Survey firms, farms and universities map fields and quarries that have no runway. They need an electric fixed-wing survey drone that takes off and lands vertically, then flies on its wing for long photo runs. They order it from a catalogue, carry it in an estate car, and have one person rig it on grass with a hex key. Anyone beside it must be able to cut the motors safely. A broken lead in that stop circuit must not bring the aircraft down in flight.

It is a premium product: cost matters, but after mass and safety. The maker is a small drone builder with no laminating room, and can pay only for cheap tools.

The customer's mapping camera looks straight down. It is 42 × 59 mm and 36 mm high, with four M3 threads on 32 × 48 mm. The autopilot takes 5 V through a six-pin JST-GH port in Pixhawk order.

| Target | Value |
|---|---|
| Volume | 120 a year |
| Span, length, height | at most 2.2, 1.4, 0.42 m |
| Take-off mass | goal 4 kg, limit 5.5 kg |
| Payload, camera included | 0.25 kg |
| Supply and hover power | 22.2 V, 700 W |
| Full thrust | at least 1.6 × weight |
| Carried by the wing alone | from 15 m/s |
| Time in the air | 35 min, 2 of them in hover |
| Pull-up | 4 g |
| Touch-down | 0.8 m/s |
| Weather | dry, −5 to 40 °C |
| Stop control | at least 150 mm from any rotor's sweep |
| Rigging | one person, 10 min |

## Design

## What sizes the aircraft

Hover sizes the drives, and the 4 g pull-up sizes the wing. I expect 5.0 kg at take-off and check strength and thrust at the 5.5 kg limit.

- **Hover:** four 330 mm propellers sweep 0.34 m². Ideal power at 49 N is 49^1.5/√(2 × 1.225 × 0.34) ≈ 375 W, so 700 W asks 54% of motors and blades together.
- **Wing:** about 0.38 m². At 15 m/s and 5.5 kg it needs a lift coefficient of 54/(138 × 0.38) = 1.03.
- **Pull-up:** each outer panel lifts 73 N, centred 570 mm from the middle.

## Getting from hover to cruise

| Option | For | Against |
|---|---|---|
| Four lift rotors and a pusher | nothing tilts | a fifth drive of about 147 g; four stopped propellers in cruise; the pusher wants the tail's place |
| Four tilting rotors | all thrust usable in cruise | four tilt units |
| Tail-sitter | fewest joints | camera faces the horizon in hover; stands tall in wind |
| **Two tilting in front, two fixed behind** | four drives, two tilt units | two stopped propellers in cruise |

The last one wins. A boom 240 mm out on each side carries one rotor of each kind, 578 mm apart. That is two radii (330), the 211 mm chord and 37 mm to spare, so the wing lies between the discs and out of their wash.

The balance point is at y = 463 mm from the nose. Hover then asks 13.2 N of each front rotor and 11.3 N of each rear one. The payload hangs at y = 456 and shifts the balance by only 0.25 × 7/5 = 0.35 mm.

## The tilt unit

Tilt runs from 0 to 105°. Leaning the two rotors 15° in opposite ways gives 2 × 13.2 × sin 15° × 0.24 = 1.6 N·m of yaw. At full aft tilt the blade tip is at 112 + 67 cos 15° − 165 sin 15° = 134 mm, some 10 mm above the boom. That sets the 67 mm from pivot to hub.

A servo directly on the pivot would carry the thrust in its own bearings. Instead, the cradle turns on two ball bearings on a fixed 4 mm shaft, held in both side plates. A 20-tooth pinion drives a 36-tooth wheel, so 105° takes 189° of the servo's 200°. A 40-tooth wheel would need 210°. The side plates slide ±0.4 mm to set the mesh before they are tightened.

At peak torque the teeth press with 1.7/0.018/cos 20° = 100 N. Driven hard against an end of travel, the stop pin, 9.5 mm from the pivot, adds 1.7/0.0095/2 = 90 N at each side. Even if both of these and half the thrust pulled one way, the shaft at its tapped end would see 203 × 4/5.3 = 153 MPa, below the yield of 303 stainless.

| Axis | Needs | Has |
|---|---|---|
| Tilt | about 0.07 N·m for the motor's weight, plus side force on the hub | 0.9 N·m rated, 1.7 peak; rated torque holds 13 N across the hub |
| Front rotor | 0.26 N·m, 13.2 N | 0.32 N·m rated; 0.49 N·m and 25 N briefly |
| Rear rotor | 0.22 N·m, 11.3 N | 0.32 N·m rated; 0.41 N·m and 21 N briefly |
| Aileron, at 25 m/s | 383 Pa × 0.018 m² × 15 mm = 0.10 N·m | 0.25 N·m rated, three hinges |
| Stabiliser | 19 N × 5 mm = 0.1 N·m | 0.25 N·m rated, 6 mm axle in two bushes |
| Rudder | 3.4 N × 24 mm = 0.08 N·m | 0.25 N·m rated, pin above and servo below |

## A wing that comes apart

A 2 m wing in one piece would hardly fit the car. It divides at 66 and 258 mm from the middle, on a loose 16 × 14 mm carbon joiner. At the root the joiner carries 73 × 504 = 37 N·m, or 37,000/166 = 220 MPa, which is moderate for carbon tube. The inner wing's lift adds about 2 N·m, and the weight of wing and boom takes off more than that. Past the joiner's end a 12 × 10 mm spar takes over, at about 170 MPa.

An 8 mm dowel 74 mm behind the joiner sets the incidence. If one rear rotor pulls alone at full thrust, rounded up to 22 N, it twists the wing with 22 × 0.328 = 7.2 N·m, or 98 N on the dowel. Only the centre wing holds the dowel in a round tube. The other seats are slots that forgive 0.95 mm, so any wing fits any fuselage.

Plastic skins grow with heat and carbon hardly does: 429 mm × 95×10⁻⁶ × 25 K = 1 mm. The panel spar is therefore bonded only at its inner end and slides in the ribs.

## Shells without laminating

Injection tools don't pay at 120 a year, and we can't laminate shells. Forming needs only one cheap hollow tool per shell.

| Pieces | Material and process | What that asks of the shape |
|---|---|---|
| 2 fuselage halves, 8 wing skins | ASA, 1 mm, vacuum-formed | open shells; the outside is true, so glue gaps lie inside |
| Centre wing, hatches, saddles, boom ends, control surfaces, fittings | PA12, powder-printed | thin walls with ways out for powder; each aileron in two lengths under 300 mm |
| Frames, decks, most ribs, webs | birch plywood, 2 and 3 mm, laser-cut | flat, with tabs and slots |
| Cradle | 6061, milled | both bearing seats reamed in one pass |
| Side and motor plates | 6061, laser-cut | flat |
| Tilt wheel | 7075, laser-cut and hobbed | cut on its own bore |
| Tilt shaft | 303 stainless, turned and ground | plain, tapped ends |
| Boom feet, tail skid | 301 and 304 stainless wire, bent | bends in one plane |
| Belly skids, battery pads | closed-cell foam, laser-cut | flat profiles |
| Power board | FR4, two copper layers | |

The thin tail is stiffened by a 16 × 14 mm carbon tube in three frames. Glass tape backs the seams on keel, spine and fin.

## Standing on grass

Two foam skids under the keel take the landing, with plywood webs straight above them. They are only 20 mm wide, so a sprung wire foot under each boom keeps the wings level.

## Power, leads and the stop

Motors, propellers, speed controllers, servos, bearings, carbon tubes, connectors, radios and the 8 Ah pack are bought. One connector at each wing root mates as the wing slides on. The motor lead under each tilt unit has a 110 mm loop, of which full tilt uses 100.

The stop switch is in the fin, about 200 mm from the rear discs. It opens the motor supply on the ground. In flight the autopilot holds that supply on by a second path, so a broken stop lead does nothing. The pilot then stops the motors by radio.

## Building and servicing

The frames are bonded on a jig, then shut between the halves. The avionics go in through the hatch openings and come out the same way; the power board needs the centre wing off. The speed controllers are in the booms' ends, which pull off. The tail cone comes off with both its servos. Each inner wing and each outer panel slides on and takes one M3 bolt. With the cradle out from between its side plates, one screw frees the tilt wheel and uncovers the motor's screws.

## Check against the brief

| Target | Verdict |
|---|---|
| Size | met: 1.994 × 1.272 × 0.374 m, within 2.2 × 1.4 × 0.42 m |
| Estate car | longest piece 1.27 m, the fuselage; to be checked against the buyer's car |
| Mass | 4 kg goal missed; about 5.0 kg estimated, inside the limit; to be weighed. The ten formed skins weigh about 0.9 kg, so laminated ones from a supplier would still miss the goal, and they need dearer tools than we can pay for: will 5.0 kg do for the buyer? |
| Payload | met: 0.25 kg, included in the 5.0 kg |
| Supply; hover power | 22.2 V met; 700 W to be tested |
| Thrust | estimated at 1.69 × weight at 5.5 kg, rear rotors deciding; to be tested, also on a low battery |
| Wing-borne at 15 m/s | to be tested |
| 35 min | to be tested: 80% of 178 Wh, less hover, leaves 216 W, which needs lift/drag near 8 |
| 4 g | tubes reach 220 MPa, to be compared with their maker's guaranteed strength; bonded joints and skins to be tested |
| 0.8 m/s touch-down | to be tested |
| Weather | heat growth allowed for in the outer panels only; the bonds of inner wings and tail tube, where shells grow by up to 0.6 mm, have to be worked out; to be tested |
| Stop control | met: about 200 mm, 150 asked |
| Safe cut-off, broken stop lead | not shown: the power board's circuit isn't in the model yet. Its faults must be worked through, above all a flight hold that stays on after landing |
| Camera, autopilot port | camera met: 42 × 59 × 36 mm, M3 on 32 × 48 mm; port not shown yet: a six-pin JST-GH lead in Pixhawk order is specified, but its 5 V supply waits for the power board's circuit |
| Rigging time | to be tested |
| Cost | not costed; parts, tools and hours at 120 a year to be priced |

With the front rotors forward, their sweep reaches 43 mm below the ground line, so a forced landing in cruise could break them and throw splinters. At a set height the autopilot must therefore stop both and tilt them upright first, a function that isn't in the model yet. That shortens the glide, so the height has to be tested before release, with nobody near.

Weak spots still open:

- ASA skins cost mass, which waits on the buyer's answer.
- The wing contacts carry their full 40 A rating at full thrust; their derating at 40 °C decides whether larger ones are needed.
- The tail skid protects the stabiliser in neutral, not at full down travel, so the autopilot must hold it neutral until touch-down.
- The battery's sliding stops trim the balance by only about 7 mm; if the weighed aircraft needs more, the battery's bay must be lengthened, since the middle frame limits it aft and the airspeed sensor ahead.

design.py (build123d, millimetres) builds the pieces and their assembly, and ends with product, the parts list, where each made piece names the folder of its shop programs. Its other words: bodies: what moves as one, the first standing still; joins: how the copies of a body hold; joints: a tree, each at 0 in the pose drawn; stops: copies that meet at the end of a range; loops: pins that close a linkage; couples: gears, screws, belts and cables; cables: drawn only; order: each copy with the way it comes from, and how far; show: about six seconds of the product at work; yearly: how many are made in a year; spec: the ratings, loads, sizes and flows of such a product; drives: what moves each axis; tools: tool points with their payload; balances: it walks, flies, swims or balances. Part 1 of 5:

FILE: design.py
"""Electric tilt-rotor VTOL survey aircraft, 2 m span. x: toward the port tip, y: aft from the nose, z: up from just under the keel."""
import functools
import math
from bisect import bisect

from build123d import *


# ---------------------------------------------------------------- shells
SKIN = 1.0
WALL, THIN, HATCH_WALL = 1.1, 0.85, 0.9  # sintered shells, control surfaces and top hatches
BOND, SKIN_BOND = 0.1, 0.17  # glue lines; the second lies on the free side of a formed wing skin
SEAM, SLIDE = 0.5, 0.25  # gap round what comes off; play of a spigot in a formed shell
INSERT_D, M3_CLEAR = 4, 3.4  # holes for a heat-set M3 insert and for its screw
PARTING = 0.09  # each formed half stops this far from its parting plane
PLY, FRAME_PLY = 2, 3
TAPE, TAPE_ROOM = (20, 0.25), 0.4  # glass tape behind every seam of the formed shells, and the notch for it in frames and ribs
PILOT, PILOT_LARGE = 1.7, 2.2  # holes for tapping screws of 2.2 and 2.9

# ---------------------------------------------------------------- fuselage
# y, half width, keel, spine, height of the widest line, fullness above, fullness below
HULL = [(56, 21, 43, 85, 64, 2.0, 2.0), (68, 25, 39, 89, 64, 2.0, 2.0), (130, 39, 27, 104, 64, 2.1, 2.3),
        (190, 49, 18, 117, 65, 2.2, 2.5), (250, 56, 11, 128, 66, 2.2, 2.6), (310, 59, 6, 136, 67, 2.3, 2.6),
        (370, 60, 3, 141, 68, 2.3, 2.6), (430, 60, 2, 142, 69, 2.3, 2.6), (490, 59, 2, 141, 70, 2.3, 2.6),
        (550, 56, 4, 136, 71, 2.3, 2.6), (610, 51, 9, 128, 73, 2.3, 2.5), (670, 42, 19, 121, 77, 2.3, 2.3),
        (710, 35, 29, 117, 81, 2.3, 2.2), (750, 27, 43, 115, 86, 2.3, 2.1), (800, 21, 62, 114, 92, 2.3, 2.1),
        (850, 17, 73, 114, 96, 2.3, 2.2), (910, 14, 80, 114, 98, 2.3, 2.3), (970, 14, 82, 116, 99, 2.2, 2.4),
        (1040, 15, 83, 119, 99, 2.2, 2.7), (1110, 15, 84, 117, 99, 2.4, 2.8), (1150, 14, 87, 109, 98, 3.0, 3.0),
        (1182, 13, 93, 103, 98, 4.0, 4.0)]
POD_R, POD_Z, POD_LENGTH, POD_WALL, POD_SEAT = 25, 64, 68, 1.3, 22.7
POD_SCREW_Y, POD_SCREW_ANGLES = 61.5, (180, 60, -60)
CAMERA_PITCH, CAMERA, LENS_REACH, WINDOW_D = 35, 19, 20, 16
HULL_END = 1096  # the formed halves end here and a sintered tail cone goes on
SILL_Z, HATCH_SILL_Z = 104, 86
HATCH_FRONT, HATCH_REAR, BAY_END = 127, 340, 742
HATCH_CORNERS, ARCH_YS = (12, 16, 8), ((175, 290), (640, 700))  # front, rear, and the rear hatch's
SCOOP_Y, SCOOP_LENGTH, SCOOP_Z, SCOOP_WIDTHS, SCOOP_DEPTH = 102, 42, 61, (5.5, 11), 5
OUTLET_Y, OUTLET_Z, OUTLET = 645, 60, (30, 9)  # cooling outlet
PITOT, SWITCH = (160, 39, 9), (1060, 133, 8)  # y, z and diameter in the starboard side: the probe's boss, and the stop switch in the fin
# The pitot-static probe reaches 85 ahead of the cruise propellers and 60 ahead of the scoops
PITOT_TUBES, PITOT_REACH, PITOT_BOSS = ((4, 2.8), (2, 1.2)), (13, 114), (-3.5, 10)  # outer and inner tube; out from the skin, and ahead; the boss's ends
STATIC_HOLES, NIPPLE, NIPPLE_PITCH = (0.7, 24), (2.4, 6), 4.4  # diameter and place behind the mouth; diameter and length
AIRSPEED, AIRSPEED_AT, AIRSPEED_PORT_Z = (16, 22, 8), (10, 163), 5.5  # the sensor on the tray's nose
FINGER_Y, FINGER = 664, (24, 14)  # notch in the rear hatch's starboard edge
# half span against y: the front and rear edges of the centre wing
CENTRE_FRONT = [(0, 340), (40, 340), (50, 343), (58, 350), (66, 355)]
CENTRE_REAR = [(0, 546), (12, 548), (24, 556), (36, 578), (47, 612), (57, 628), (66, 628)]
LATCHES = ((HATCH_REAR + 3, 1, 131), (543, -1, 130))  # face, the way that the bolt draws back, height
LATCH, LATCH_TRAVEL, LATCH_HOLE = (10, 20, 6), 4, 3.7
RAIL, RAIL_Z = (350, 590, 2), 90  # the rails under the centre wing: from, to, thickness; their lower edge
EAR_YS, EAR_X, EAR_Z, EAR, EAR_GRIP = (374, 545), 48, 110, (7, 10), 4  # their ears, to which the centre wing is screwed
ISOLATOR_Z, ISOLATOR, ISOLATOR_FLANGE, ISOLATOR_HOLES = 112.5, (22.4, 17, 11.8), (40, 2.5, 13), 32  # XT90 panel inlet
# frames and decks
FRAME_YS, FRAME_RIM, LEAD_WAY = (233, 402, 510, 758, 880, 998), 9, (40, 34, 6)  # LEAD_WAY: x, z and diameter
TRAY_Z, TRAY_NOSE, TRAY_WIDTH, TRAY_TAB, TRAY_NECK = 28, (150, 194), 72, 44, 66  # its nose follows the shell; its neck lies in the front frame
DECK_Z, DECK_END, SHELF_Z, SHELF = 46, 704, 47, (92, 162)
KEEL_X, KEEL_END, KEEL_TAB, KEEL_TAB_YS = 7, 610, 12, ((290, 345), (535, 580))  # the webs between skids and tray or deck
LONGERON, LONGERON_BOW = 9, 712  # width of the sill frame's arms, and where they meet
BATTERY, BATTERY_Y, BATTERY_FLOOR = (64, 165, 52), 216, 42  # here the aircraft hovers balanced at y = 463, with any payload; the frames' height beside it
# Two padded stops slide in the tray. They take packs of 150 to 195, and shift this one 24 ahead or 6 aft: 7 of balance in all
BATTERY_STOP, BATTERY_PAD, STOP_WALL, TRAY_SLOTS, TRAY_SLOT = (56, 9, 14), 4, 1.3, ((178, 226), (358, 400.3)), 6.2
THUMB_SCREW, SLOT_NUT = (12, 2.5, 20), (10, 9.5, 3)  # head and length; the nut's plate
STRAP_YS, STRAP, TRAY_WINDOWS = (260, 325), (16, 1), ((204, 40), (292, 40), (366, 52))
BOARD, BOARD_Y, BOARD_HOLES, STANDOFF = (84, 80), 556, ((30, -36), (38, 36)), 6
# the board's connectors, from its middle: battery, the two wings, stop switch, flight hold, autopilot, servo rail, video
INLET, INLET_PITCH, INLET_HOLE, OUTLETS, OUTLET_PITCH = (0, 31), 12, 3.75, ((-14, -33), (14, -33)), 7.2
STOP_PLUG, HOLD_PLUG, AVIONICS_PLUG, SERVO_PLUG, VIDEO_PLUG = (34, -24), (-37, -28), (23, 34), (-23, 34), (37, -10)
AUTOPILOT, AUTOPILOT_Y, DAMPER = (39, 54, 16), 672, 4
VIDEO, VIDEO_Y, VIDEO_HOLES = 36, 622, 30.5  # the video transmitter stands in the air that leaves by the outlets
# payload bay under the centre of gravity
PAYLOAD_Y, PAYLOAD_OPENING, PAYLOAD_SILL_Z, PAYLOAD_ROOM = 456, 94, 15, (76, 88)
PAYLOAD_SCREWS, PAYLOAD_SEAT_Z, GRIP = (72, 62), 15.5, 4  # the hatch's screws; GRIP: nylon under each head
SURVEY, SURVEY_Z, SURVEY_LENS, SURVEY_HOLES, SURVEY_WINDOW = (42, 59, 24), 18, (24, 12), (32, 48), 32
TAIL_TUBE, TAIL_Z, COAX_Z = (16, 14, 722, 1015), 99, 108.2  # outside, inside, from, to; the leads of antenna and stop switch lie on it
CONE_START, CONE_TAPER = TAIL_TUBE[3] - 10, 0.6
TAIL_SCREWS, TAIL_KEY = ((1010, 99), (1088, 101)), (1072, 92, 5)  # in the starboard side: y and z; the key's start, z and width
SKIDS, SKID_WIDTH, GROUND = ((315, 400), (512, 597)), 20, 10  # from, to; they reach GROUND below z = 0
TAIL_SKID, TAIL_SKID_Z, SKID_WIRE, SKID_BEND = (1112, 1150), (94, 78, 70), 2, 5  # y of its legs; z of their ends, the knee and the heel

# ---------------------------------------------------------------- fin and stabiliser
# z, leading edge, trailing edge, half thickness of the fin's hollow
FIN = [(98, 928, 1156, 10), (111, 952, 1154, 9.5), (123, 974, 1152, 8.6), (141, 989, 1149, 7.8), (187, 1002, 1146, 7.2),
       (240, 1016, 1143, 6.6), (289, 1038, 1140, 5.8), (320, 1057, 1138, 4.9), (345, 1076, 1136, 3.5),
       (359, 1093, 1131, 1.8), (364, 1106, 1123, 0.5)]
CAP_Y, CAP_Z, CAP_RISE = 1038, 289, 17  # the fin cap's lower edge: a point on it, and its angle
CAP_SPIGOT, CAP_SCREW = 16, (1066, 291.5)  # its screw is in the starboard side
RUDDER_Y, RUDDER_Z, RUDDER_TRAVEL = 1098, 121.6, 25
POST_Y = 1089
STAB_Z, STAB_ROOT = 98, 14.6
RUDDER_FOOT, RUDDER_SCREW = (21, 11), (1114, 129)  # length and height of the foot on the servo's arm; y and z of its screw
STAB_Y, AXLE_D, AXLE_REACH, PEG_Y = 1176, 6, 143, 1198  # the axle and the driving tongue
STAB_TONGUE, STAB_TONGUE_Z, STAB_SCREW_X, STAB_SCREW_Z = (12, 10, 4), -1.6, 21.5, -5.4
FORK, FORK_R, FORK_DEPTH, BUSH = (8, 13.3), 6.5, 7.5, 5  # inner and outer face of each cheek, and its reach ahead of the axle
# x, leading edge, trailing edge, half thickness of the hollow
STAB = [(0, 1145, 1264, 5.2), (80, 1146, 1257, 4.9), (145, 1150, 1247, 4.2), (198, 1158, 1237, 3.3),
        (228, 1168, 1230, 2.4), (241, 1179, 1225, 1.4), (246, 1194, 1217, 0.4)]
STAB_HUMP = [(-16, 1145, 1262, 5.1), (-8, 1145, 1268, 7.8), (0, 1145, 1271, 8.8), (8, 1145, 1268, 7.8), (16, 1145, 1262, 5.1)]
SURFACE_TRAVEL = 20
FLAP_SHOULDER, FLAP_COVE, FLAP_PLAY = 0.8, 1.6, 0.45  # behind the hinge, ahead of it, round the nose

# ---------------------------------------------------------------- wing
WING_Z, INNER_STATIONS, OUTER_STATIONS = 104, 11, 16  # chord plane; steps in which the skins are lofted
ROOT_X, BOOM_X, BAND, BAND_RISE = 66, 240, 18, 2.2  # root joint, boom centre, half width and crown of the saddle
PANEL_X, ANHEDRAL = BOOM_X + BAND, 1
# x, leading edge, trailing edge, height of the upper surface, droop of the tip
WING = [(40, 348, 642, 27, 0), (66, 356, 628, 26.5, 0), (100, 365, 612, 25.5, 0), (140, 374, 600, 24.3, 0),
        (180, 379, 594, 23.4, 0), (210, 381, 592, 23, 0), (270, 381, 592, 23, 0), (380, 383, 592, 22.5, 0),
        (500, 388, 592, 21.5, 0), (620, 399, 591, 19.8, 0), (730, 414, 588, 17.6, 0), (830, 437, 584, 14.6, 0),
        (890, 458, 580, 12.2, 0), (930, 475, 577, 10.2, 0), (968, 497, 574, 7.4, 0), (982, 513, 572, 5.6, 2),
        (992, 531, 569, 3.2, 6), (997, 551, 563, 0.7, 10)]
BELLY_SLOPE, BELLY_FLAT = 0.034, 0.3  # the underside is flat aft of this share of the chord
TIP_JOINT = ((931, 473), (967, 574))  # the tip cap's edge, in plan
AILERON_ENDS, AILERON_MID = ((387, 560), (948, 553)), 668  # hinge line in plan, its middle
AILERON_JOINT = 676  # each aileron is sintered in two lengths and bonded
HINGE_D, WEB_AHEAD, WEB_TAB = 2, 8, 3.6  # the rudder's pin; the web's place, and the height of the ribs' tabs in it
HINGE_XS, HINGE_LEG, KNUCKLE, HINGE_DROOP = (410, 662, 915), (2.5, 17, 13), (4, 3), 5  # pinned hinges: diameter and reach of the legs
WEDGE = (12, 4.5)  # strip in the trailing edge, measured from it
# carbon tubes as outside, inside, y, z
SPAR, SPAR_REACH = (16, 14, 446, 114.1), 380
DOWEL, DOWEL_REACH = (8, 6, 520, 110), 271
SPAR_SLEEVE, DOWEL_SLEEVE, FUNNEL = (17, 16.1, *SPAR[2:]), (9, 8.2, *DOWEL[2:]), 1.2  # their guide tubes end behind a cone of this depth
DOWEL_SLOT, DOWEL_PLAY = 1.6, 0.15  # only the centre wing holds the dowel in a tube; the wings take it in slots
PANEL_SPAR, PANEL_SPAR_END = (12, 10, 468, 6.3), 818
RIB_XS, INNER_RIB_X, END_RIB, YOKE = (384, 520, AILERON_MID, 812), 146, 15, 15
TONGUE_Y, TONGUE_Z, TONGUE, TONGUE_PLAY, BOLT_Z = 492, 106, (13, 12, 7), 0.3, 103  # wing retaining tongue and its bolt's seat
PLUG_Y, PLUG_Z, AILERON_PLUG = 408, 113, (7, 11, 6)
# The aileron's plug floats on two bushes: its flange, their distance, bore, shank and collar, its seat's depth, its play each way, and the lead-in
PLUG_FLANGE, PLUG_HOLES, PLUG_BUSH, PLUG_SEAT, PLUG_FLOAT, PLUG_LEAD_IN = (1.2, 26, 7), 19, (2.3, 3.2, 5.8), 5, 0.6, 0.6
# The wing connector is a combination D-sub 17W2, shell B: flange, holes, body, nose, and the flanges' distance when mated
DSUB_FLANGE, DSUB_HOLES, DSUB_BODY, DSUB_NOSE, DSUB_GAP = (0.8, 53, 12.5), 47.04, (4.5, 41.3, 10.7), (6, 38.4, 7.9), 6.7
DSUB_CUP, DSUB_POWER = (5.5, 12), 14.5  # solder cups of the two power contacts, and their place
COVER, COVER_SCREWS, BAY_OPENING, BAY_RIM = (34, 50, 1.2), (22, 43), (27, 36), 1.3  # aileron servo bay

# ---------------------------------------------------------------- booms
# y, half width, keel, top, height of the widest line, fullness above, fullness below
BOOM = [(200, 12.9, 90, 123, 107, 4.6, 4.5), (245, 12.9, 88, 123, 106, 4.4, 4.0), (290, 12.9, 84, 123, 104, 3.8, 2.8),
        (370, 13, 84, 123, 103, 3.2, 2.6), (450, 13, 84, 124, 103, 3.0, 2.6), (530, 13, 84, 122, 102, 2.8, 2.6),
        (600, 13, 84, 118, 100, 2.8, 2.6), (660, 13, 84, 115, 99, 2.8, 2.6), (715, 13, 84, 113, 98, 2.8, 2.6),
        (738, 16, 83, 113, 98, 3.0, 2.8), (757, 23, 82, 112, 98, 3.6, 3.2), (774, 26, 82, 110, 97, 4.0, 3.6),
        (787, 23.5, 82, 108, 97, 4.0, 3.6), (796, 15, 84, 106, 97, 3.4, 3.0), (800, 6, 90, 102, 97, 2.4, 2.4)]
BOOM_TUBE, BOOM_TUBE_Z = (20, 18, 292, 715), 95.4  # outside, inside, from, to
HOOD_Y, HOOD_Z, FRAME_END = 222, 119.6, 256
SADDLE_ENDS = (378, 596)  # each boom is sintered in three lengths
BOOM_SCREW_YS, BOOM_SCREW_Z, TUBE_PLUG = (299, 708), 83.7, 10  # under the boom; its nose and tail pull off the tube
COLLAR_TOP, COLLAR_PEG, PEG = 106.6, (10, 103.4), (3, 5)
PEG_SLOT = 0.3  # the pegs' slots are so much wider than high
VENT_YS, VENT_PITCH, VENT = (335, 603), 7.2, (13, 3.2)
ESC, ESC_YS = (14, 35, 5), (339, 602)
REAR_Y, REAR_Z, WELL_D = 774, 88, 41  # the rear motor's base, and the opening round it
CUP_VENTS, CUP_VENT_ZS, CUP_VENT = ((749, 14), (790, 9)), (92, 102), 4.5  # y and length of the slots in its shoulders, ahead and behind
FOOT_TOP, FOOT_RAKE, FOOT_WIRE, FOOT_SOCKET, FOOT_BEND, FOOT_TOE = (574, 82), 38, 2.5, 18, 12, (14, 20)  # y and z; the toe's length and rise
# tilt unit
PIVOT_Y, PIVOT_Z, TILT_TRAVEL = 196, 112, 105
CRADLE_R, CRADLE_FACE, CRADLE_HALF, CRADLE_PLATE, SPIGOT_D = 13, 27, 11.5, 6, 11.5  # long enough for flat blades to clear the boom by 10
WHEEL_FLAT, WHEEL_SCREW, SHAFT_ROOM = 15, (-10.2, 10), (10, 11)  # the wheel's screw: place and length; bore behind the motor's shaft
MODULE, WHEEL_TEETH, PINION_TEETH, GEAR_WIDTH, GEAR_X, BACKLASH, MESH_DIP = 1, 36, 20, 4, -8, 0.08, 12
STOP_R, STOP_D = 9.5, 3
FORK_X, PLATE, SHAFT_D = 13, 2, 4
SPACERS, SPACER_FLATS, SPACER_LAND = ((211, 95.6), (241, 115.8)), 4.5, 8
MESH_SET = 0.4  # the side plates slide so far each way along the gears' centres
WHEEL_WINDOW = (11, 5, 60)  # radius, width and angle of the wheel's two windows
CHEEK = [(178.6, 116), (184, 122), (193, 125), (216, 123.5), (284, 120), (285, 117), (250, 102), (220, 90), (200, 88), (184, 90), (178.6, 97)]
CHEEK_X, PIVOT_X, CHEEK_ROOM = 18, 17, 3.55  # the cheek's face, the end of the pivot shaft, and the depth of the cheek's hollow
SIDE_PLATE = [(180.6, 115), (185, 120), (193.5, 123), (216, 122), (246, 120.4), (246, 106), (219, 92), (200, 90.4), (185, 92.2), (180.6, 98)]
# rotors
MOTOR_D, MOTOR_LENGTH, MOTOR_PCD = 37, 26, 25  # four M3 on a 25 mm circle
STATOR, STATOR_TOP, CAN = (31, 15), 21, (4.8, 17)
HUB_Z = 36  # the propeller's seat stands high, so that flat blades clear the boom
HUB, PROP_R, SPINNER = (16, 8), 165, (15, 18)  # 13 x 6.5 inch, 6 mm bore
# servos as length, width, height, spline
TILT_SERVO, WING_SERVO, SERVO_NOSE, LUG = (30, 12, 20, 5), (23.5, 8, 17, 4), 6, (4.5, 3, 1.2)
ARM, ARM_Z, ARM_PLATE, BALL_WIDTH, HORN = 11, 2.3, 2.5, 4.5, 3  # linkages
ELEVATOR_SERVO = (5.5, 1058, 103)


# ================================================================ lofting
def table(rows, s):
    """The columns of rows at s, on curves that pass through the rows and never overshoot them."""
    k = min(max(bisect([r[0] for r in rows], s) - 1, 0), len(rows) - 2)
    step = rows[k + 1][0] - rows[k][0]
    t = (s - rows[k][0]) / step

    def slope(j, i):
        near = rows[max(j - 1, 0):j + 2]
        sides = [(b[i] - a[i]) / (b[0] - a[0]) for a, b in zip(near, near[1:])]
        p, q = sides[0], sides[-1]
        return 2 * p * q / (p + q) if p * q > 0 else 0

    return [(1 + 2 * t) * (1 - t) ** 2 * rows[k][i] + t * t * (3 - 2 * t) * rows[k + 1][i]
            + t * (1 - t) * step * ((1 - t) * slope(k, i) - t * slope(k + 1, i)) for i in range(1, len(rows[0]))]


def steps(a, b, count):
    return [a + (b - a) * k / count for k in range(count + 1)]


def grown(surface, s, u, by):
    """The point of a section on the surface that lies 'by' outside the given one. Sections run anticlockwise."""
    a, b = surface(s, u)
    if not by:
        return a, b
    (a0, b0), (a1, b1) = surface(s, u - 1e-4), surface(s, u + 1e-4)
    (a2, b2), (a3, b3) = surface(s - 2, u), surface(s + 2, u)
    run = math.hypot(a1 - a0, b1 - b0)
    na, nb = (b1 - b0) / run, (a0 - a1) / run
    by *= min(math.hypot(1, ((a3 - a2) * na + (b3 - b2) * nb) / 4), 2.5)
    return a + by * na, b + by * nb


def oval(rows, y, u):
    """x and z round a body: u is 0 at the keel, 1 at the spine and 2 at the keel again."""
    half, keel, spine, mid, above, below = table(rows, y)
    out, up = math.sin(math.pi * u), -math.cos(math.pi * u)
    n, high = (above, spine - mid) if up > 0 else (below, mid - keel)
    r = (abs(out) ** n + abs(up) ** n) ** (-1 / n)
    return half * out * r, mid + high * up * r


hull, boom = functools.partial(oval, HULL), functools.partial(oval, BOOM)


def half_width(y, z, inset=0.0):
    """How far the fuselage's side lies from its middle, 'inset' under the skin's outside."""
    low, high = 0.0, 1.0
    for _ in range(24):
        u = (low + high) / 2
        x, level = grown(hull, y, u, -inset)
        low, high = (u, high) if level < z else (low, u)
    return x


def belly(y, x, inset=0.0):
    """The height of the fuselage's bottom at x, 'inset' under the skin's outside."""
    low, high = 0.0, 0.5
    for _ in range(24):
        u = (low + high) / 2
        out, z = grown(hull, y, u, -inset)
        low, high = (u, high) if out < x else (low, u)
    return z


def tape_edge(surface, s, seam):
    """How far in u the tape reaches to each side of a seam."""
    low, high = 0.0, 0.5
    for _ in range(16):
        u = (low + high) / 2
        low, high = (u, high) if math.dist(surface(s, seam), surface(s, seam + u)) < TAPE[0] / 2 else (low, u)
    return u


def along_chord(u):
    return 1 - math.cos(math.pi * u / 2)


def thickness(c):
    """Four-digit aerofoil thickness at the share c of the chord, 1 at its greatest."""
    return 2.969 * math.sqrt(c) - 1.26 * c - 3.516 * c ** 2 + 2.843 * c ** 3 - 1.036 * c ** 4


def underside(c):
    return -BELLY_SLOPE * (1 - c) * math.sqrt(1 - (1 - min(c / BELLY_FLAT, 1)) ** 3)


def wing(x, u):
    """y and z round the wing's hollow: u is -1 at the trailing edge above, 0 at the nose and 1 at the trailing edge below."""
    nose, tail, high, droop = table(WING, x)
    c = along_chord(u)
    return nose + c * (tail - nose), (high * thickness(c) if u < 0 else (tail - nose) * underside(c)) - droop


def blade(rows, s, u):
    """Along the chord and across it, round the hollow of a symmetrical aerofoil; u as for the wing."""
    nose, tail, half = table(rows, s)
    c = along_chord(u)
    return nose + c * (tail - nose), -math.copysign(half * thickness(c), u)


fin, stab, hump = (functools.partial(blade, rows) for rows in (FIN, STAB, STAB_HUMP))


def reach_at(surface, s, y):
    nose, tail = surface(s, 0)[0], surface(s, 1)[0]
    return 2 / math.pi * math.acos(1 - (y - nose) / (tail - nose))


def depth(surface, s, y):
    """The lower and the upper side of an aerofoil's hollow at y."""
    u = reach_at(surface, s, y)
    return surface(s, u)[1], surface(s, -u)[1]


def foil(surface, s, u, by):
    """As grown(), but the trailing edge keeps its place and only thickens."""
    if abs(u) > 0.999:
        a, b = surface(s, u)
        return a, b - by * math.copysign(1, u)
    a, b = grown(surface, s, u, by)
    return (a, b) if abs(u) > 1e-9 else (a, surface(s, 0)[1])


def spline(points):
    return Edge.make_spline([Vector(p) for p in points], parameters=list(range(len(points))))


def closed(*runs):
    """A wire of splines through each run of points, joined by straight lines."""
    edges = []
    for run, following in zip(runs, runs[1:] + runs[:1]):
        if len(run) > 1:
            edges.append(spline(run))
        if (Vector(run[-1]) - Vector(following[0])).length > 1e-6:
            edges.append(Edge.make_line(run[-1], following[0]))
    return Wire(edges)


def ring(surface, y, by=0.0, at=None, count=32):
    """The section at y, drawn at y or 'at'; its seam lies on the keel."""
    points = [Vector(x, y if at is None else at, z) for x, z in (grown(surface, y, u, by) for u in steps(0, 2, count)[:-1])]
    return Wire([Edge.make_spline(points, periodic=True, parameters=list(range(count + 1)))])


def body(surface, y0, y1, by=0.0, pitch=20):
    """A length of the fuselage or of a boom, 'by' outside its skin."""
    return Solid.make_loft([ring(surface, y, by) for y in steps(y0, y1, max(round((y1 - y0) / pitch), 2))])


def bilge(y0, y1, by=0.0):
    """The lowest part of a length of the fuselage."""
    return Solid.make_loft([closed([(x, y, z) for x, z in (grown(hull, y, u, by) for u in steps(-0.375, 0.375, 12))]) for y in steps(y0, y1, 5)])


def spanwise(x, y, z):
    return Vector(x, y, z)


def upright(z, y, x):
    return Vector(x, y, z)


def aerofoil(surface, s, by, place=spanwise, reach=1.0, count=14):
    """A closed aerofoil section, cut square at u = reach."""
    return closed(*([place(s, *foil(surface, s, u, by)) for u in run] for run in (steps(-reach, 0, count), steps(0, reach, count))))


def lofted(surface, stations, by, place=spanwise, reach=1.0):
    return Solid.make_loft([aerofoil(surface, s, by, place, reach) for s in stations])


def window(surface, s, y0, y1, inset, place=spanwise):
    """The part of an aerofoil's hollow between y0 and y1, less a rim."""
    ys = steps(y0, y1, 8)
    return closed([place(s, y, depth(surface, s, y)[1] - inset) for y in ys], [place(s, y, depth(surface, s, y)[0] + inset) for y in ys[::-1]])


def flap(surface, s, hinge_y, hinge_z, place=spanwise, inset=0.0):
    """The section of a control surface: a round nose about the hinge, shoulders, and the rest of the aerofoil. With inset: its hollow."""
    low, high = depth(surface, s, hinge_y)
    r, y0 = min(hinge_z - low, high - hinge_z) - FLAP_PLAY - inset, hinge_y + FLAP_SHOULDER + inset
    ys = steps(y0, surface(s, 1)[0] - (4.5 if inset else 0.01), 3)
    above = [place(s, y, depth(surface, s, y)[1] + SKIN - inset) for y in ys]
    below = [place(s, y, depth(surface, s, y)[0] - SKIN + inset) for y in ys[::-1]]
    neck = [place(s, y, hinge_z + side * r) for y, side in ((y0, -1), (hinge_y, -1), (hinge_y, 1), (y0, 1))]
    lines = ((above[-1], below[0]), (below[-1], neck[0]), (neck[0], neck[1]), (neck[2], neck[3]), (neck[3], above[0]))
    return Wire([spline(above), spline(below), *(Edge.make_line(a, b) for a, b in lines),
                 Edge.make_three_point_arc(neck[1], place(s, hinge_y - r, hinge_z), neck[2])])


def centre_top(x, y):
    """Height of the centre wing: the fuselage's back, blended into the root aerofoil."""
    half, _, spine, mid, n, _ = table(HULL, y)
    share = abs(x) / half
    back = mid + (spine - mid) * ((1 - min(share, 0.92) ** n) ** (1 / n) - 2.4 * max(share - 0.92, 0))
    nose, (_, tail, high, _) = table(CENTRE_FRONT, abs(x))[0], table(WING, ROOT_X)
    c = min(max((y - nose) / (tail - nose), 0), 1)
    root = WING_Z + high * thickness(c) + SKIN * math.tanh(14 * math.sqrt(c))
    blend = 1.2 + 6 * math.sin(math.pi * min(c / 0.8, 1)) ** 2
    return root + blend * math.log(1 + math.exp((back - root) / blend))


def centre_section(x, inset=0.0):
    """A section of the centre wing; with inset, of its hollow."""
    y0, y1 = table(CENTRE_FRONT, abs(x))[0], table(CENTRE_REAR, abs(x))[0]
    outboard = (x / ROOT_X) ** 2
    if inset:
        y0, y1 = y0 + 1.5 + 4 * outboard, min(table(CENTRE_REAR, max(abs(x) - 1.5, 0))[0] - 1.5, 590)
    crowd = 0.7 + 0.3 * math.tanh(5 * outboard)
    ys = [y0 + (y1 - y0) * u * (1 - crowd + crowd * u) for u in steps(0, 1, 16)]
    nose = table(CENTRE_FRONT, abs(x))[0]
    chord = table(WING, ROOT_X)[1] - nose
    floor = lambda c: WING_Z - 0.6 + chord * underside(c) - (SKIN - 0.6) * math.tanh(14 * math.sqrt(c))
    tilt = lambda y: math.hypot(1, (centre_top(x + 2, y) - centre_top(x - 2, y)) / 4, (centre_top(x, y + 1) - centre_top(x, y - 1)) / 2)
    return closed([(x, y, centre_top(x, y) - inset * tilt(y)) for y in ys], [(x, y, floor((y - nose) / chord) + inset) for y in ys[::-1]])


# ================================================================ small tools
def block(xs, ys, zs):
    return Solid.make_box(xs[1] - xs[0], ys[1] - ys[0], zs[1] - zs[0], Plane((xs[0], ys[0], zs[0])))


def rod(a, b, d):
    a, b = Vector(a), Vector(b)
    return Solid.make_cylinder(d / 2, (b - a).length, Plane(a, z_dir=b - a))


def crosswise(x0, x1, y, z, d):
    return rod((x0, y, z), (x1, y, z), d)


def around(middle, size):
    return middle - size / 2, middle + size / 2


def corners(size, y=0.0):
    """The four corners of a pattern about (0, y)."""
    return [(sx * size[0] / 2, y + sy * size[1] / 2) for sy in (-1, 1) for sx in (-1, 1)]


def facing(origin, z_dir, x_dir=None):
    return Plane(origin, x_dir=x_dir, z_dir=z_dir).location


def across(place):
    """The place of the starboard copy, for a piece that is symmetrical about its own YZ plane, or mirrored in it."""
    plane = Plane(place)
    (x, y, z), (a, b, c), (p, q, r) = plane.origin, plane.x_dir, plane.z_dir
    return facing((-x, y, z), (-p, q, r), (a, -b, -c))


def both(*places):
    return [*places, *(across(p) for p in places)]


def booms(*places):
    """The two booms carry the same pieces the same way round."""
    return [Pos(x, 0, 0) * p for x in (BOOM_X, -BOOM_X) for p in places]


def mirrored(piece):
    with BuildPart() as p:
        add(piece.mirror(Plane.YZ))
    return p.part


def rounded(points):
    """A face from corners (a, b, radius)."""
    face = Face(Wire.make_polygon([(a, b, 0) for a, b, _ in points]))
    for a, b, r in points:
        if r:
            face = face.fillet_2d(r, [min(face.vertices(), key=lambda v: math.hypot(v.X - a, v.Y - b))])
    return face if face.normal_at().Z > 0 else -face


def sideways(face, x0, x1):
    """A side view, drawn in y and z, carried from x0 to x1."""
    return Solid.extrude(Plane.YZ.offset(x0) * face, (x1 - x0, 0, 0))


def hinge_point(x):
    """The aileron's hinge at x: a straight line through the middle of the wing's depth at both ends."""
    a, b = (Vector(at, y, sum(depth(wing, at, y)) / 2) for at, y in AILERON_ENDS)
    return a + (b - a) * ((x - a.X) / (b.X - a.X))


# ================================================================ places
SUB, CUT_TO = Mode.SUBTRACT, Mode.INTERSECT
ON_BASE = (Align.CENTER, Align.CENTER, Align.MIN)
WIDE = (-80, 80)
STANDING = Pos(0, 0, GROUND)  # stands the aircraft on its skids
WING_AT = Pos(0, 0, WING_Z)
PANEL = Pos(PANEL_X, 0, WING_Z) * Rot(0, ANHEDRAL, 0) * Pos(-PANEL_X, 0, 0)  # the outer panel's pieces lie in this frame
HINGE_WAY = (hinge_point(1) - hinge_point(0)).normalized()
HINGE = facing(hinge_point(AILERON_MID), HINGE_WAY.cross(Vector(0, 1, 0)), HINGE_WAY)
TIP_CUT = Plane((*TIP_JOINT[0], 0), z_dir=(TIP_JOINT[1][1] - TIP_JOINT[0][1], TIP_JOINT[0][0] - TIP_JOINT[1][0], 0))
CAP_CUT = Plane((0, CAP_Y, CAP_Z), x_dir=(1, 0, 0)).rotated((CAP_RISE, 0, 0))
BAY_OFFSET = (-25.5, -52)  # the servo bay's middle from the hinge line's middle
_bay = (HINGE * Pos(*BAY_OFFSET, 0)).position
BAY = HINGE * Pos(*BAY_OFFSET, depth(wing, _bay.X, _bay.Y)[0] - SKIN - PARTING - _bay.Z) * Rot(math.degrees(BELLY_SLOPE), 0, 0)
SERVO_IN_BAY = facing((5.3, 5.75, COVER[2] + WING_SERVO[1] / 2 + 0.15), (1, 0, 0), (0, 0, 1))
AILERON_SERVO_AT = PANEL * BAY * SERVO_IN_BAY
ELEVATOR_SERVO_AT = facing(ELEVATOR_SERVO, (1, 0, 0), (0, 0, 1))
RUDDER_SERVO_AT = facing((0, RUDDER_Y, RUDDER_Z - ARM_Z), (0, 0, 1), (-1, 0, 0))
CENTRES = MODULE * (WHEEL_TEETH + PINION_TEETH) / 2
PINION_Y, PINION_Z = PIVOT_Y + CENTRES * math.cos(math.radians(MESH_DIP)), PIVOT_Z - CENTRES * math.sin(math.radians(MESH_DIP))
TILT_SERVO_AT = facing((GEAR_X + 0.5, PINION_Y, PINION_Z), (-1, 0, 0), (0, 0, 1))
PIVOT = Pos(0, PIVOT_Y, PIVOT_Z)
WHEEL_AT = PIVOT * facing((GEAR_X - GEAR_WIDTH, 0, 0), (1, 0, 0), (0, 1, 0))
FRONT_MOTOR, REAR_MOTOR = PIVOT * facing((0, -CRADLE_FACE, 0), (0, -1, 0), (1, 0, 0)), Pos(0, REAR_Y, REAR_Z)
MOTOR_HOLES = [(MOTOR_PCD / 2 * math.cos(a), MOTOR_PCD / 2 * math.sin(a)) for a in (math.radians(45 + 90 * k) for k in range(4))]
CAMERA_AT = Pos(0, POD_R, POD_Z) * Rot(90 + CAMERA_PITCH, 0, 0)  # looks along its own z
POD_SCREWS = [Pos(0, POD_SCREW_Y, POD_Z) * Rot(0, a, 0) for a in POD_SCREW_ANGLES]
LATCH_PLACES = [Pos(0, y, z) * Rot(0, 0, 90 - 90 * way) for y, way, z in LATCHES]
BOARD_AT = Pos(0, BOARD_Y, DECK_Z + PLY + STANDOFF) * Rot(0, 0, 180)  # its outlets lie aft, under the rear hatch
BOARD_SCREWS = [(s * x, y) for x, y in BOARD_HOLES for s in (-1, 1)]
POSTS = [*((-x, BOARD_Y - y) for x, y in BOARD_SCREWS), *corners((VIDEO_HOLES, VIDEO_HOLES), VIDEO_Y)]  # standoffs on the deck
COVER_HOLES = corners(COVER_SCREWS)
HINGES = [HINGE * Pos(x - AILERON_MID, 0, 0) for x in HINGE_XS]
ISOLATOR_AT = Pos(0, HATCH_REAR, ISOLATOR_Z)
DSUB_RECESS = (DSUB_GAP - SEAM) / 2 + DSUB_FLANGE[0]
# the backs of the flanges; x points to the mate
SOCKET_AT, PLUG_AT = Pos(ROOT_X - DSUB_RECESS, PLUG_Y, PLUG_Z), Pos(ROOT_X + SEAM + DSUB_RECESS, PLUG_Y, PLUG_Z) * Rot(0, 0, 180)
BOLT_XS = (ROOT_X + 8, PANEL_X + 8)


def lug_holes(servo):
    return [(0, -SERVO_NOSE - 2.6), (0, servo[0] - SERVO_NOSE + 2.6)]


def linkage(servo_at, hinge_at):
    """The middles of the two balls of a pushrod. Servo arm and horn are equal and parallel."""
    axis, plane = Plane(servo_at).z_dir, ARM_Z - BALL_WIDTH / 2
    near, shaft = (servo_at * Pos(-ARM, 0, plane)).position, (servo_at * Pos(0, 0, plane)).position
    span = Vector(hinge_at) - shaft
    return near, near + span - axis * span.dot(axis)


AILERON_BALLS = linkage(AILERON_SERVO_AT, (PANEL * HINGE).position)
ELEVATOR_BALLS = linkage(ELEVATOR_SERVO_AT, (0, STAB_Y, STAB_Z))


# ================================================================ fuselage
def top_opening(inset=0.0, sill=0.0):
    """Side view of the opening for the front hatch, the centre wing and the rear hatch."""
    front, rear, end = HATCH_CORNERS
    return rounded([(HATCH_FRONT - 12 + inset, 128, 0), (HATCH_FRONT + 9 + inset, HATCH_SILL_Z + sill, front),
                    (HATCH_REAR - BOND - inset, HATCH_SILL_Z + sill, rear), (HATCH_REAR - BOND - inset, SILL_Z + sill, 0),
                    (BAY_END - inset, SILL_Z + sill, end), (BAY_END - inset, 150, 0), (HATCH_FRONT - 12 + inset, 150, 0)])


def belly_opening(inset=0.0):
    """Side view of the payload bay's opening."""
    (y0, y1), top = around(PAYLOAD_Y, PAYLOAD_OPENING - 2 * inset), PAYLOAD_SILL_Z - inset
    return rounded([(y1, -12, 0), (y1, top, 8 - inset), (y0, top, 8 - inset), (y0, -12, 0)])


def scoop_outline():
    (narrow, wide), y1 = SCOOP_WIDTHS, SCOOP_Y + SCOOP_LENGTH
    return rounded([(SCOOP_Y, SCOOP_Z - narrow / 2, 2), (y1, SCOOP_Z - wide / 2, 2), (y1, SCOOP_Z + wide / 2, 2), (SCOOP_Y, SCOOP_Z + narrow / 2, 2)])


def outlet_outline():
    (y0, y1), (z0, z1) = around(OUTLET_Y, OUTLET[0]), around(OUTLET_Z, OUTLET[1])
    return rounded([(y0, z0, 4), (y1, z0, 4), (y1, z1, 4), (y0, z1, 4)])


def key_outline(play=0.0):
    """The notch in the starboard half's end, which takes the tail cone's key."""
    y, z, width = TAIL_KEY
    y0, y1, (z0, z1) = y + play, HULL_END + 6, around(z, width - 2 * play)
    return rounded([(y0, z0, 2), (y1, z0, 2), (y1, z1, 2), (y0, z1, 2)])


def fin_levels(past):
    return [*steps(101 - past, 149, 6), *steps(165, 315 + past, 7)]


def fuselage_form(by=0.0, past=0.0):
    """Pod, tail boom and fin as one body: the outside, or with by = -SKIN the hollow."""
    blade_part = Solid.make_loft([aerofoil(fin, z, SKIN + by, upright, reach_at(fin, z, HULL_END + 5 + past / 2)) for z in fin_levels(past)])
    return body(hull, POD_LENGTH - 6 - past, HULL_END + 10 + past, by).fuse(blade_part)


@functools.cache
def fuselage_half():
    with BuildPart() as p:
        add(fuselage_form())
        add(fuselage_form(-SKIN, 2), mode=SUB)
        add(block((PARTING, 80), (POD_LENGTH, HULL_END), (-10, 400)), mode=CUT_TO)
        add(CAP_CUT * block(WIDE, (-80, 120), (0, 100)), mode=SUB)
        add([sideways(f, -5, 80) for f in (top_opening(), belly_opening(), scoop_outline(), outlet_outline())], mode=SUB)
    return p.part


def make_port_fuselage_half():
    with BuildPart() as p:
        add(fuselage_half())
    return p.part


def make_starboard_fuselage_half():
    with BuildPart() as p:
        add(fuselage_half().mirror(Plane.YZ))
        add([crosswise(-80, 0, y, z, d + 0.2) for y, z, d in (PITOT, SWITCH)], mode=SUB)
        add([sideways(key_outline(), -80, 0), *(crosswise(-80, 0, y, z, M3_CLEAR) for y, z in (*TAIL_SCREWS, CAP_SCREW))], mode=SUB)
    return p.part


def tongue(x0):
    """A tongue that reaches outboard from x0 into a wing's end rib, with the hole for its insert."""
    length, width, height = TONGUE
    bar = block((x0 - 3, x0 + length), around(TONGUE_Y, width), (TONGUE_Z, TONGUE_Z + height))
    bar = bar.chamfer(0.8, None, bar.faces().sort_by(Axis.X)[-1].edges())
    return bar.cut(rod((x0 + 8, TONGUE_Y, TONGUE_Z - 1), (x0 + 8, TONGUE_Y, TONGUE_Z + height + 1), INSERT_D))


def plug_room(x0, x1, size, wall=BOND):
    return block((x0, x1), around(PLUG_Y, size[1] + 2 * wall), around(PLUG_Z, size[2] + 2 * wall))


def tube_bore(tube, x0, x1, wall=BOND):
    return crosswise(x0, x1, tube[2], tube[3], tube[0] + 2 * wall)


def funnel(tube, x, way):
    """The cone at a face that leads a tube into its sleeve."""
    r = tube[0] / 2 + BOND
    return Solid.make_cone(r + FUNNEL, r - 0.2, FUNNEL + 0.2, Plane((x - 0.1 * way, *tube[2:]), z_dir=(way, 0, 0)))


def dsub_boss(place):
    return place * block((-6, DSUB_RECESS - 1), around(0, DSUB_FLANGE[1] + 3), around(0, DSUB_FLANGE[2] + 3))


def dsub_room(place):
    """The recess for a wing connector's flange, the way for its body, and the pilot holes."""
    rooms = [block(xs, around(0, size[1] + 0.8), around(0, size[2] + 0.8)) for xs, size in (((0, 6), DSUB_FLANGE), ((-8, 1), DSUB_BODY))]
    return [place * s for s in (*rooms, *(crosswise(-8, 1, y, 0, PILOT) for y in around(0, DSUB_HOLES)))]


def make_port_wing_rail():
    """Bonded under the sill; its two ears reach up into the centre wing."""
    (y0, y1, thick), (deep, wide) = RAIL, EAR
    feet = [block((EAR_X - deep, 80), around(y, wide), (0, 150)) for y in EAR_YS]
    with BuildPart() as p:
        add(body(hull, y0 - 4, y1 + 4, -SKIN - BOND))
        add(block((0, 80), (y0, y1), (RAIL_Z, SILL_Z - 0.3)), mode=CUT_TO)
        add(body(hull, y0 - 6, y1 + 6, -SKIN - BOND - thick).cut(*feet), mode=SUB)
        add([block((EAR_X - deep, EAR_X), around(y, wide), (SILL_Z - 4, EAR_Z + wide / 2)) for y in EAR_YS])
        chamfer(p.edges().group_by(Axis.Z)[-1], 1)
        add([crosswise(0, 80, y, EAR_Z, INSERT_D) for y in EAR_YS], mode=SUB)
    return p.part


def make_starboard_wing_rail():
    return mirrored(make_port_wing_rail())


def ear_boss(y):
    """Reaches from the centre wing's end to a rail's ear, with a web up to the skin."""
    top = [(x, y - 0.7, centre_top(x, y) - 0.6) for x in steps(ROOT_X - 1, EAR_X + 1, 4)]
    web = Face(Wire.make_polygon([(EAR_X + 1, y - 0.7, EAR_Z), (ROOT_X - 1, y - 0.7, EAR_Z), *top]))
    return crosswise(EAR_X, ROOT_X - 1, y, EAR_Z, 9).fuse(Solid.extrude(web, (0, 1.4, 0)))


def isolator_boss(x):
    """Takes one of the isolator's screws, with a web up to the skin."""
    y = HATCH_REAR + 0.6
    web = [(y, ISOLATOR_Z), (y + 9, ISOLATOR_Z), *((at, centre_top(x, at) - 0.7) for at in (y + 20, y))]
    return rod((x, y, ISOLATOR_Z), (x, y + 9, ISOLATOR_Z), 7).fuse(sideways(Face(Wire.make_polygon(web)), *around(x, 1.2)))


def make_centre_wing():
    """The blended middle of the wing, with guide tubes, wing sockets, isolator and hatch latches. Four screws in its ends, which the wings cover, hold it."""
    sleeves, end_wall = (SPAR_SLEEVE, DOWEL_SLEEVE), 1.5
    with BuildPart() as p:
        add(Solid.make_loft([centre_section(x) for x in steps(-ROOT_X, ROOT_X, 24)]))
        add(Solid.make_loft([centre_section(x, WALL + 0.1) for x in steps(end_wall - ROOT_X, ROOT_X - end_wall, 34)], ruled=True), mode=SUB)
        add(body(hull, HATCH_REAR - 10, 640, BOND).intersect(block(WIDE, (0, 700), (80, SILL_Z + 0.15))), mode=SUB)
        side = [tube_bore(SPAR_SLEEVE, ROOT_X - 12, ROOT_X - 1, 1.3), tube_bore(DOWEL_SLEEVE, ROOT_X - 10, ROOT_X - 1, 1.3), tongue(ROOT_X),
                dsub_boss(SOCKET_AT), isolator_boss(ISOLATOR_HOLES / 2), *(ear_boss(y) for y in EAR_YS)]
        add([*side, *(s.mirror(Plane.YZ) for s in side)])
        add([crosswise(s * x, s * 80, y, EAR_Z, d) for s in (1, -1) for y in EAR_YS for x, d in ((EAR_X - 1, M3_CLEAR), (EAR_X + EAR_GRIP, 6.2))], mode=SUB)
        add([place * block(around(0, LATCH[0] + 2.6), (-1.8, LATCH[1]), (-2, 5.6)) for place in LATCH_PLACES])
        side = [*dsub_room(SOCKET_AT), *(funnel(t, ROOT_X, -1) for t in sleeves), ISOLATOR_AT * rod((ISOLATOR_HOLES / 2, -1, 0), (ISOLATOR_HOLES / 2, 11, 0), PILOT_LARGE)]
        add([*side, *(s.mirror(Plane.YZ) for s in side), *(tube_bore(t, *WIDE) for t in sleeves)], mode=SUB)
        add(ISOLATOR_AT * block(around(0, ISOLATOR[0] + 0.6), (-1, 4), (-20, ISOLATOR[2] / 2 + 0.3)), mode=SUB)  # open below, for its soldered leads
        for place in LATCH_PLACES:
            add([place * block(around(0, LATCH[0] + 0.2), (-BOND, LATCH[1] + 1), (-4, LATCH[2] / 2 + BOND)),
                 place * block((-1.8, 1.8), (-8, 1), (-40, 1.8)), place * block((-1.6, 1.6), (6.4, 9.6 + LATCH_TRAVEL), (0, 20))], mode=SUB)
    return p.part


def hatch_arch(y, sill):
    """A rib under a hatch; its feet reach below the sill and locate the hatch sideways."""
    at = lambda by: Solid.extrude(Face(ring(hull, y, by, y - 0.6)), (0, 1.2, 0))
    arch = at(-0.6).intersect(block(WIDE, (0, 800), (sill + 1, 150))).solid()
    between_sills = around(0, 2 * half_width(y, sill, SKIN + 0.6))
    feet = at(-SKIN - 0.55).intersect(block(between_sills, (0, 800), (sill - 3, sill + 3))).solid()
    return arch.fuse(feet).cut(Solid.extrude(Face(ring(hull, y, -5.5, y - 2)), (0, 4, 0)))


def hatch_lip(y0, y1, root):
    """The lip that hooks under the fuselage's back between y0 and y1, and the pad at 'root' that carries it."""
    strip = block((-8, 8), (0, 800), (table(HULL, y0)[2] - 9, 150))
    lip, pad = body(hull, y0, y1, -SKIN - 0.35), body(hull, *root, -0.6)
    return lip.fuse(pad).cut(body(hull, y0 - 1, y1 + 1, -SKIN - 1.8)).intersect(strip)


def latch_plate(y, place):
    """The wall at a hatch's free end, with the hole for the latch bolt."""
    plate = Solid.extrude(Face(ring(hull, y, -0.6, y - 0.9)), (0, 1.8, 0)).intersect(block((-7, 7), (0, 800), (place.position.Z - 4, 150))).solid()
    return plate.cut(place * rod((0, -12, 0), (0, 1, 0), LATCH_HOLE))


def make_front_hatch():
    with BuildPart() as p:
        add(body(hull, HATCH_FRONT - 14, HATCH_REAR + 6))
        add(body(hull, HATCH_FRONT - 16, HATCH_REAR + 8, -HATCH_WALL), mode=SUB)
        add(sideways(top_opening(SEAM, 0.04), *WIDE).intersect(block(WIDE, (0, HATCH_REAR - SEAM - 0.15), (0, 160))), mode=CUT_TO)
        add([hatch_arch(y, HATCH_SILL_Z) for y in ARCH_YS[0]])
        add(hatch_lip(HATCH_FRONT - 4, HATCH_FRONT + 8, (HATCH_FRONT + 1.8, HATCH_FRONT + 7)))
        add(latch_plate(HATCH_REAR - 1.8, LATCH_PLACES[0]))
    return p.part


def make_rear_hatch():
    edge = [(x, table(CENTRE_REAR, abs(x))[0] + SEAM * (1 + (x / 19) ** 2), 90) for x in steps(-50, 50, 20)]
    with BuildPart() as p:
        add(body(hull, 535, BAY_END + 6))
        add(body(hull, 533, BAY_END + 8, -HATCH_WALL), mode=SUB)
        add(sideways(top_opening(SEAM, 0.04), *WIDE), mode=CUT_TO)
        add(Solid.extrude(Face(closed(edge, [(50, 800, 90)], [(-50, 800, 90)])), (0, 0, 60)), mode=CUT_TO)
        add([hatch_arch(y, SILL_Z) for y in ARCH_YS[1]])
        add(hatch_lip(BAY_END - 8, BAY_END + 4, (BAY_END - 7, BAY_END - 3)))
        add(latch_plate(548.8, LATCH_PLACES[1]))
        with BuildSketch(Plane.YZ):
            with Locations((FINGER_Y, SILL_Z)):
                SlotOverall(*FINGER)
        extrude(amount=-80, mode=SUB)
    return p.part

def make_payload_rim():
    """Bonded between two frames round the belly's opening; it holds the hatch's inserts."""
    y0, y1 = FRAME_YS[1] + FRAME_PLY / 2 + BOND, FRAME_YS[2] - FRAME_PLY / 2 - BOND
    screws, top = corners(PAYLOAD_SCREWS, PAYLOAD_Y), PAYLOAD_SEAT_Z + 5
    seats = [block(sorted((x - math.copysign(4, x), 2 * x)), around(y, 12), (0, top)) for x, y in screws]
    with BuildPart() as p:
        add(block(WIDE, (y0, y1), (0, PAYLOAD_SILL_Z + 7)))
        add(block(around(0, PAYLOAD_ROOM[0]), around(PAYLOAD_Y, PAYLOAD_ROOM[1]), (0, 40)).cut(*seats), mode=SUB)
        add([rod((x, y, 0), (x, y, z), d) for x, y in screws for z, d in ((PAYLOAD_SEAT_Z, 9.4), (top + 1, INSERT_D))], mode=SUB)
        add(bilge(y0 - 2, y1 + 2, -SKIN - BOND - 1.4).cut(*seats), mode=SUB)
        add(bilge(y0 - 1, y1 + 1, -SKIN - BOND), mode=CUT_TO)
    return p.part


def make_payload_hatch():
    """Carries the survey camera over a downward window, and comes off with it. Another sensor gets a hatch with its own posts."""
    posts = [*((*at, PAYLOAD_SEAT_Z) for at in corners(PAYLOAD_SCREWS, PAYLOAD_Y)), *((*at, SURVEY_Z) for at in corners(SURVEY_HOLES, PAYLOAD_Y))]
    (y0, y1), lens = around(PAYLOAD_Y, PAYLOAD_OPENING + 8), SURVEY_Z - SURVEY_LENS[1]
    upward = lambda x, y, z, d: rod((x, y, -5), (x, y, z), d)
    standing = [*(upward(*post, 8.6) for post in posts), upward(0, PAYLOAD_Y, lens - 0.5, SURVEY_WINDOW + 3)]
    with BuildPart() as p:
        add(sideways(belly_opening(0.3), *WIDE).fuse(*standing))
        add([upward(x, y, z + by, d) for x, y, z in posts for by, d in ((1, M3_CLEAR), (-GRIP, 6.2))], mode=SUB)
        add([upward(0, PAYLOAD_Y, z, d) for z, d in ((lens - 1.6, SURVEY_WINDOW + 0.2), (lens, SURVEY_WINDOW - 3))], mode=SUB)
        add(bilge(y0 - 2, y1 + 2, -SKIN).cut(*standing), mode=SUB)
        add(bilge(y0, y1), mode=CUT_TO)
    return p.part


def make_nose_ring():
    """Bonded into the nose; the pod slides over its spigot, and the camera bracket is screwed to its bar."""
    with BuildPart() as p:
        add(body(hull, POD_LENGTH, POD_LENGTH + 10, -SKIN - BOND))
        add(rod((0, POD_LENGTH - 12, POD_Z), (0, POD_LENGTH + 1, POD_Z), 2 * POD_SEAT - 0.3))
        chamfer(p.faces().sort_by(Axis.Y)[0].edges(), 0.6)
        bosses = [place * block((-4, 4), (-8, 8), (17, 30)) for place in POD_SCREWS]
        add([rod((0, 50, POD_Z), (0, 90, POD_Z), 41).cut(*bosses), rod((0, POD_LENGTH + 0.9, POD_Z), (0, 90, POD_Z), 44)], mode=SUB)
        add(block((-21, 21), (POD_LENGTH - 12, POD_LENGTH - 5), around(POD_Z, 7)))
        add([rod((x, 50, POD_Z), (x, 70, POD_Z), PILOT) for x in (-5, 5)], mode=SUB)
        add([place * rod((0, 0, 15), (0, 0, 30), INSERT_D) for place in POD_SCREWS], mode=SUB)
    return p.part


def make_nose_pod():
    """The camera housing: a cylinder with a round nose and a flush window."""
    bore = POD_R - POD_WALL
    with BuildPart() as p:
        with BuildSketch(Plane.XY.offset(POD_Z)):
            with BuildLine():
                RadiusArc((0, 0), (POD_R, POD_R), -POD_R)
                Polyline((POD_R, POD_R), (POD_R, POD_LENGTH - 0.2), (POD_SEAT + 0.5, POD_LENGTH - 0.2), (POD_SEAT, POD_LENGTH - 0.7),
                         (POD_SEAT, POD_LENGTH - 13), (bore, POD_LENGTH - 15), (bore, POD_R))
                RadiusArc((bore, POD_R), (0, POD_WALL), bore)
                Line((0, POD_WALL), (0, 0))
            make_face()
        revolve(axis=Axis((0, 0, POD_Z), (0, 1, 0)))
        add(CAMERA_AT * rod((0, 0, LENS_REACH + 0.6), (0, 0, LENS_REACH + 2.2), WINDOW_D + 4))
        add([CAMERA_AT * rod((0, 0, z), (0, 0, 30), d) for z, d in ((LENS_REACH, WINDOW_D - 2.5), (LENS_REACH + 2.4, WINDOW_D + 0.2))], mode=SUB)
        with Locations(*(place * Pos(0, 0, POD_R - 0.25) for place in POD_SCREWS)):
            CounterSinkHole(1.65, 3.36, 5, 90)
    return p.part


def make_camera_bracket():
    face = POD_LENGTH - 12
    with BuildPart() as p:
        with BuildSketch(Plane.YZ):
            with Locations(((POD_R - 5 + face) / 2, POD_Z)):
                RectangleRounded(face - POD_R + 5, 10, 0.8)
            with Locations((POD_R, POD_Z)):
                Circle(1.15, mode=SUB)
        extrude(amount=CAMERA / 2 + 2, both=True)
        add(block(around(0, CAMERA + 0.1), (0, face - 2), (0, 100)), mode=SUB)
        add([rod((x, 50, POD_Z), (x, 70, POD_Z), 2.4) for x in (-5, 5)], mode=SUB)
    return p.part


def make_port_scoop():
    """The ramp and side walls of the flush cooling inlet, bonded behind the skin."""
    y1 = SCOOP_Y + SCOOP_LENGTH
    start, end = (half_width(y, SCOOP_Z, SKIN) for y in (SCOOP_Y - 1, y1))
    end -= SCOOP_DEPTH
    ramp = lambda by: Plane((start - by, SCOOP_Y - 1, 0), z_dir=(y1 - SCOOP_Y + 1, start - end, 0))
    with BuildPart() as p:
        add(body(hull, SCOOP_Y - 5, y1 + 3, -SKIN - BOND, 12))
        add(block((0, 80), (0, 200), around(SCOOP_Z, SCOOP_WIDTHS[1] + 6)), mode=CUT_TO)
        split(bisect_by=ramp(2.9), keep=Keep.TOP)
        add(sideways(scoop_outline(), 0, 80).fuse(block((0, 80), (y1 - 3, y1 + 5), around(SCOOP_Z, 8))).split(ramp(0.6), Keep.TOP), mode=SUB)
    return p.part


def make_starboard_scoop():
    return mirrored(make_port_scoop())


def side_sleeve(inside, side, y, z, d, deep, wall=4.5):
    """Bonded behind a hole in the starboard side, whose outside lies at x = -side."""
    with BuildPart() as p:
        add(inside)
        add(crosswise(-80, deep - side, y, z, d + 2 * wall), mode=CUT_TO)
        add(crosswise(-80, 0, y, z, d + 0.2), mode=SUB)
    return p.part


def fin_side(y, z):
    return depth(fin, z, y)[1] + SKIN


def make_pitot_sleeve():
    return side_sleeve(body(hull, *around(PITOT[0], 24), -SKIN - BOND), half_width(*PITOT[:2]), *PITOT, PITOT_BOSS[1], 3)


def make_switch_sleeve():
    return side_sleeve(lofted(fin, steps(*around(SWITCH[1], 24), 3), -BOND, upright, 0.8), fin_side(*SWITCH[:2]), *SWITCH, 5)


def skid(y0, y1):
    """A foam pad under the keel. At 1 m/s the two give 6 mm and pass on about 750 N."""
    keel = [(y, table(HULL, y)[1] - BOND / 2) for y in steps(y0, y1, 6)]
    with BuildPart() as p:
        with BuildSketch(Plane.YZ):
            add(Face(closed(keel, [(y1 - 3, -GROUND)], [(y0 + 10, -GROUND)])))
        extrude(amount=SKID_WIDTH / 2, both=True)
    return p.part


def make_belly_skid():
    return skid(*SKIDS[0])


def make_rear_skid():
    return skid(*SKIDS[1])


def tail_skid_corners():
    """The wire's corners, from the front socket to the rear one."""
    (front, rear), (top, knee, heel) = TAIL_SKID, TAIL_SKID_Z
    return [Vector(0, y, z) for y, z in ((front, top), (front, knee), (rear, heel), (rear, top))]


def make_tail_skid():
    """A wire heel in the tail cone. With it on the ground, the horn and the stabiliser, which is neutral in hover, are 8 clear."""
    with BuildPart() as p:
        with BuildLine() as path:
            FilletPolyline(*tail_skid_corners(), radius=SKID_BEND)
        with BuildSketch(Plane(tail_skid_corners()[0])):
            Circle(SKID_WIRE / 2)
        sweep(path=path.line)
    return p.part


FOOT_WAY = Vector(0, math.sin(math.radians(FOOT_RAKE)), -math.cos(math.radians(FOOT_RAKE)))


def boom_foot_corners():
    """The wire's corners, from the socket's floor to the toe. The heel's bend touches the ground."""
    top, (toe, rise) = Vector(0, *FOOT_TOP), FOOT_TOE
    half_turn = math.radians(90 - FOOT_RAKE + rise) / 2
    heel_z = FOOT_WIRE / 2 - GROUND + FOOT_BEND * (1 - math.cos(half_turn - math.radians(rise)) / math.cos(half_turn))
    heel = top + FOOT_WAY * ((heel_z - top.Z) / FOOT_WAY.Z)
    return [top, heel, heel + Vector(0, math.cos(math.radians(rise)), math.sin(math.radians(rise))) * toe]


def make_boom_foot():
    """Keeps the wings level on the ground. It springs at 3 N/mm to 35 N, so it holds 8 N m of roll and leaves a landing's blow to the belly skids."""
    with BuildPart() as p:
        with BuildLine() as path:
            FilletPolyline(*boom_foot_corners(), radius=FOOT_BEND)
        with BuildSketch(Plane(boom_foot_corners()[0], z_dir=FOOT_WAY)):
            Circle(FOOT_WIRE / 2)
        sweep(path=path.line)
    return p.part


def frame_blank(y, inset):
    """The fuselage's section where it is smallest over a frame's thickness, drawn in x and z."""
    smallest = min(around(y, FRAME_PLY), key=lambda at: table(HULL, at)[0])
    return Plane.XZ.to_local_coords(Face(ring(hull, smallest, -inset, 0)))


def frame_outline(y):
    """A frame's blank, notched for the tapes on keel and spine."""
    reach = max(hull(y, seam + way * tape_edge(hull, y, seam))[0] for seam, way in ((0, 1), (1, -1))) + 0.6
    strip = rounded([(-reach, 0, 0), (reach, 0, 0), (reach, 150, 0), (-reach, 150, 0)])
    return frame_blank(y, SKIN + BOND).cut(strip.cut(frame_blank(y, SKIN + BOND + TAPE_ROOM)))


def open_frame(y, floor, top, *cuts):
    """A bulkhead up to 'floor', with a horn up each side."""
    with BuildPart() as p:
        with BuildSketch(Plane.XZ):
            add(frame_outline(y))
            add(frame_blank(y, FRAME_RIM).intersect(rounded([(-80, floor, 0), (80, floor, 0), (80, 150, 0), (-80, 150, 0)])), mode=SUB)
            with Locations((0, top)):
                Rectangle(160, 80, align=(Align.CENTER, Align.MIN), mode=SUB)
            add(list(cuts), mode=SUB)
        extrude(amount=FRAME_PLY / 2, both=True)
    return p.part


def battery_frame(y, top, *cuts):
    """Carries the tray, with holes for the leads from the nose."""
    ways = [Pos(s * LEAD_WAY[0], LEAD_WAY[1]) * Face(Wire.make_circle(LEAD_WAY[2] / 2)) for s in (1, -1)]
    return open_frame(y, BATTERY_FLOOR, top, *cuts, *ways)
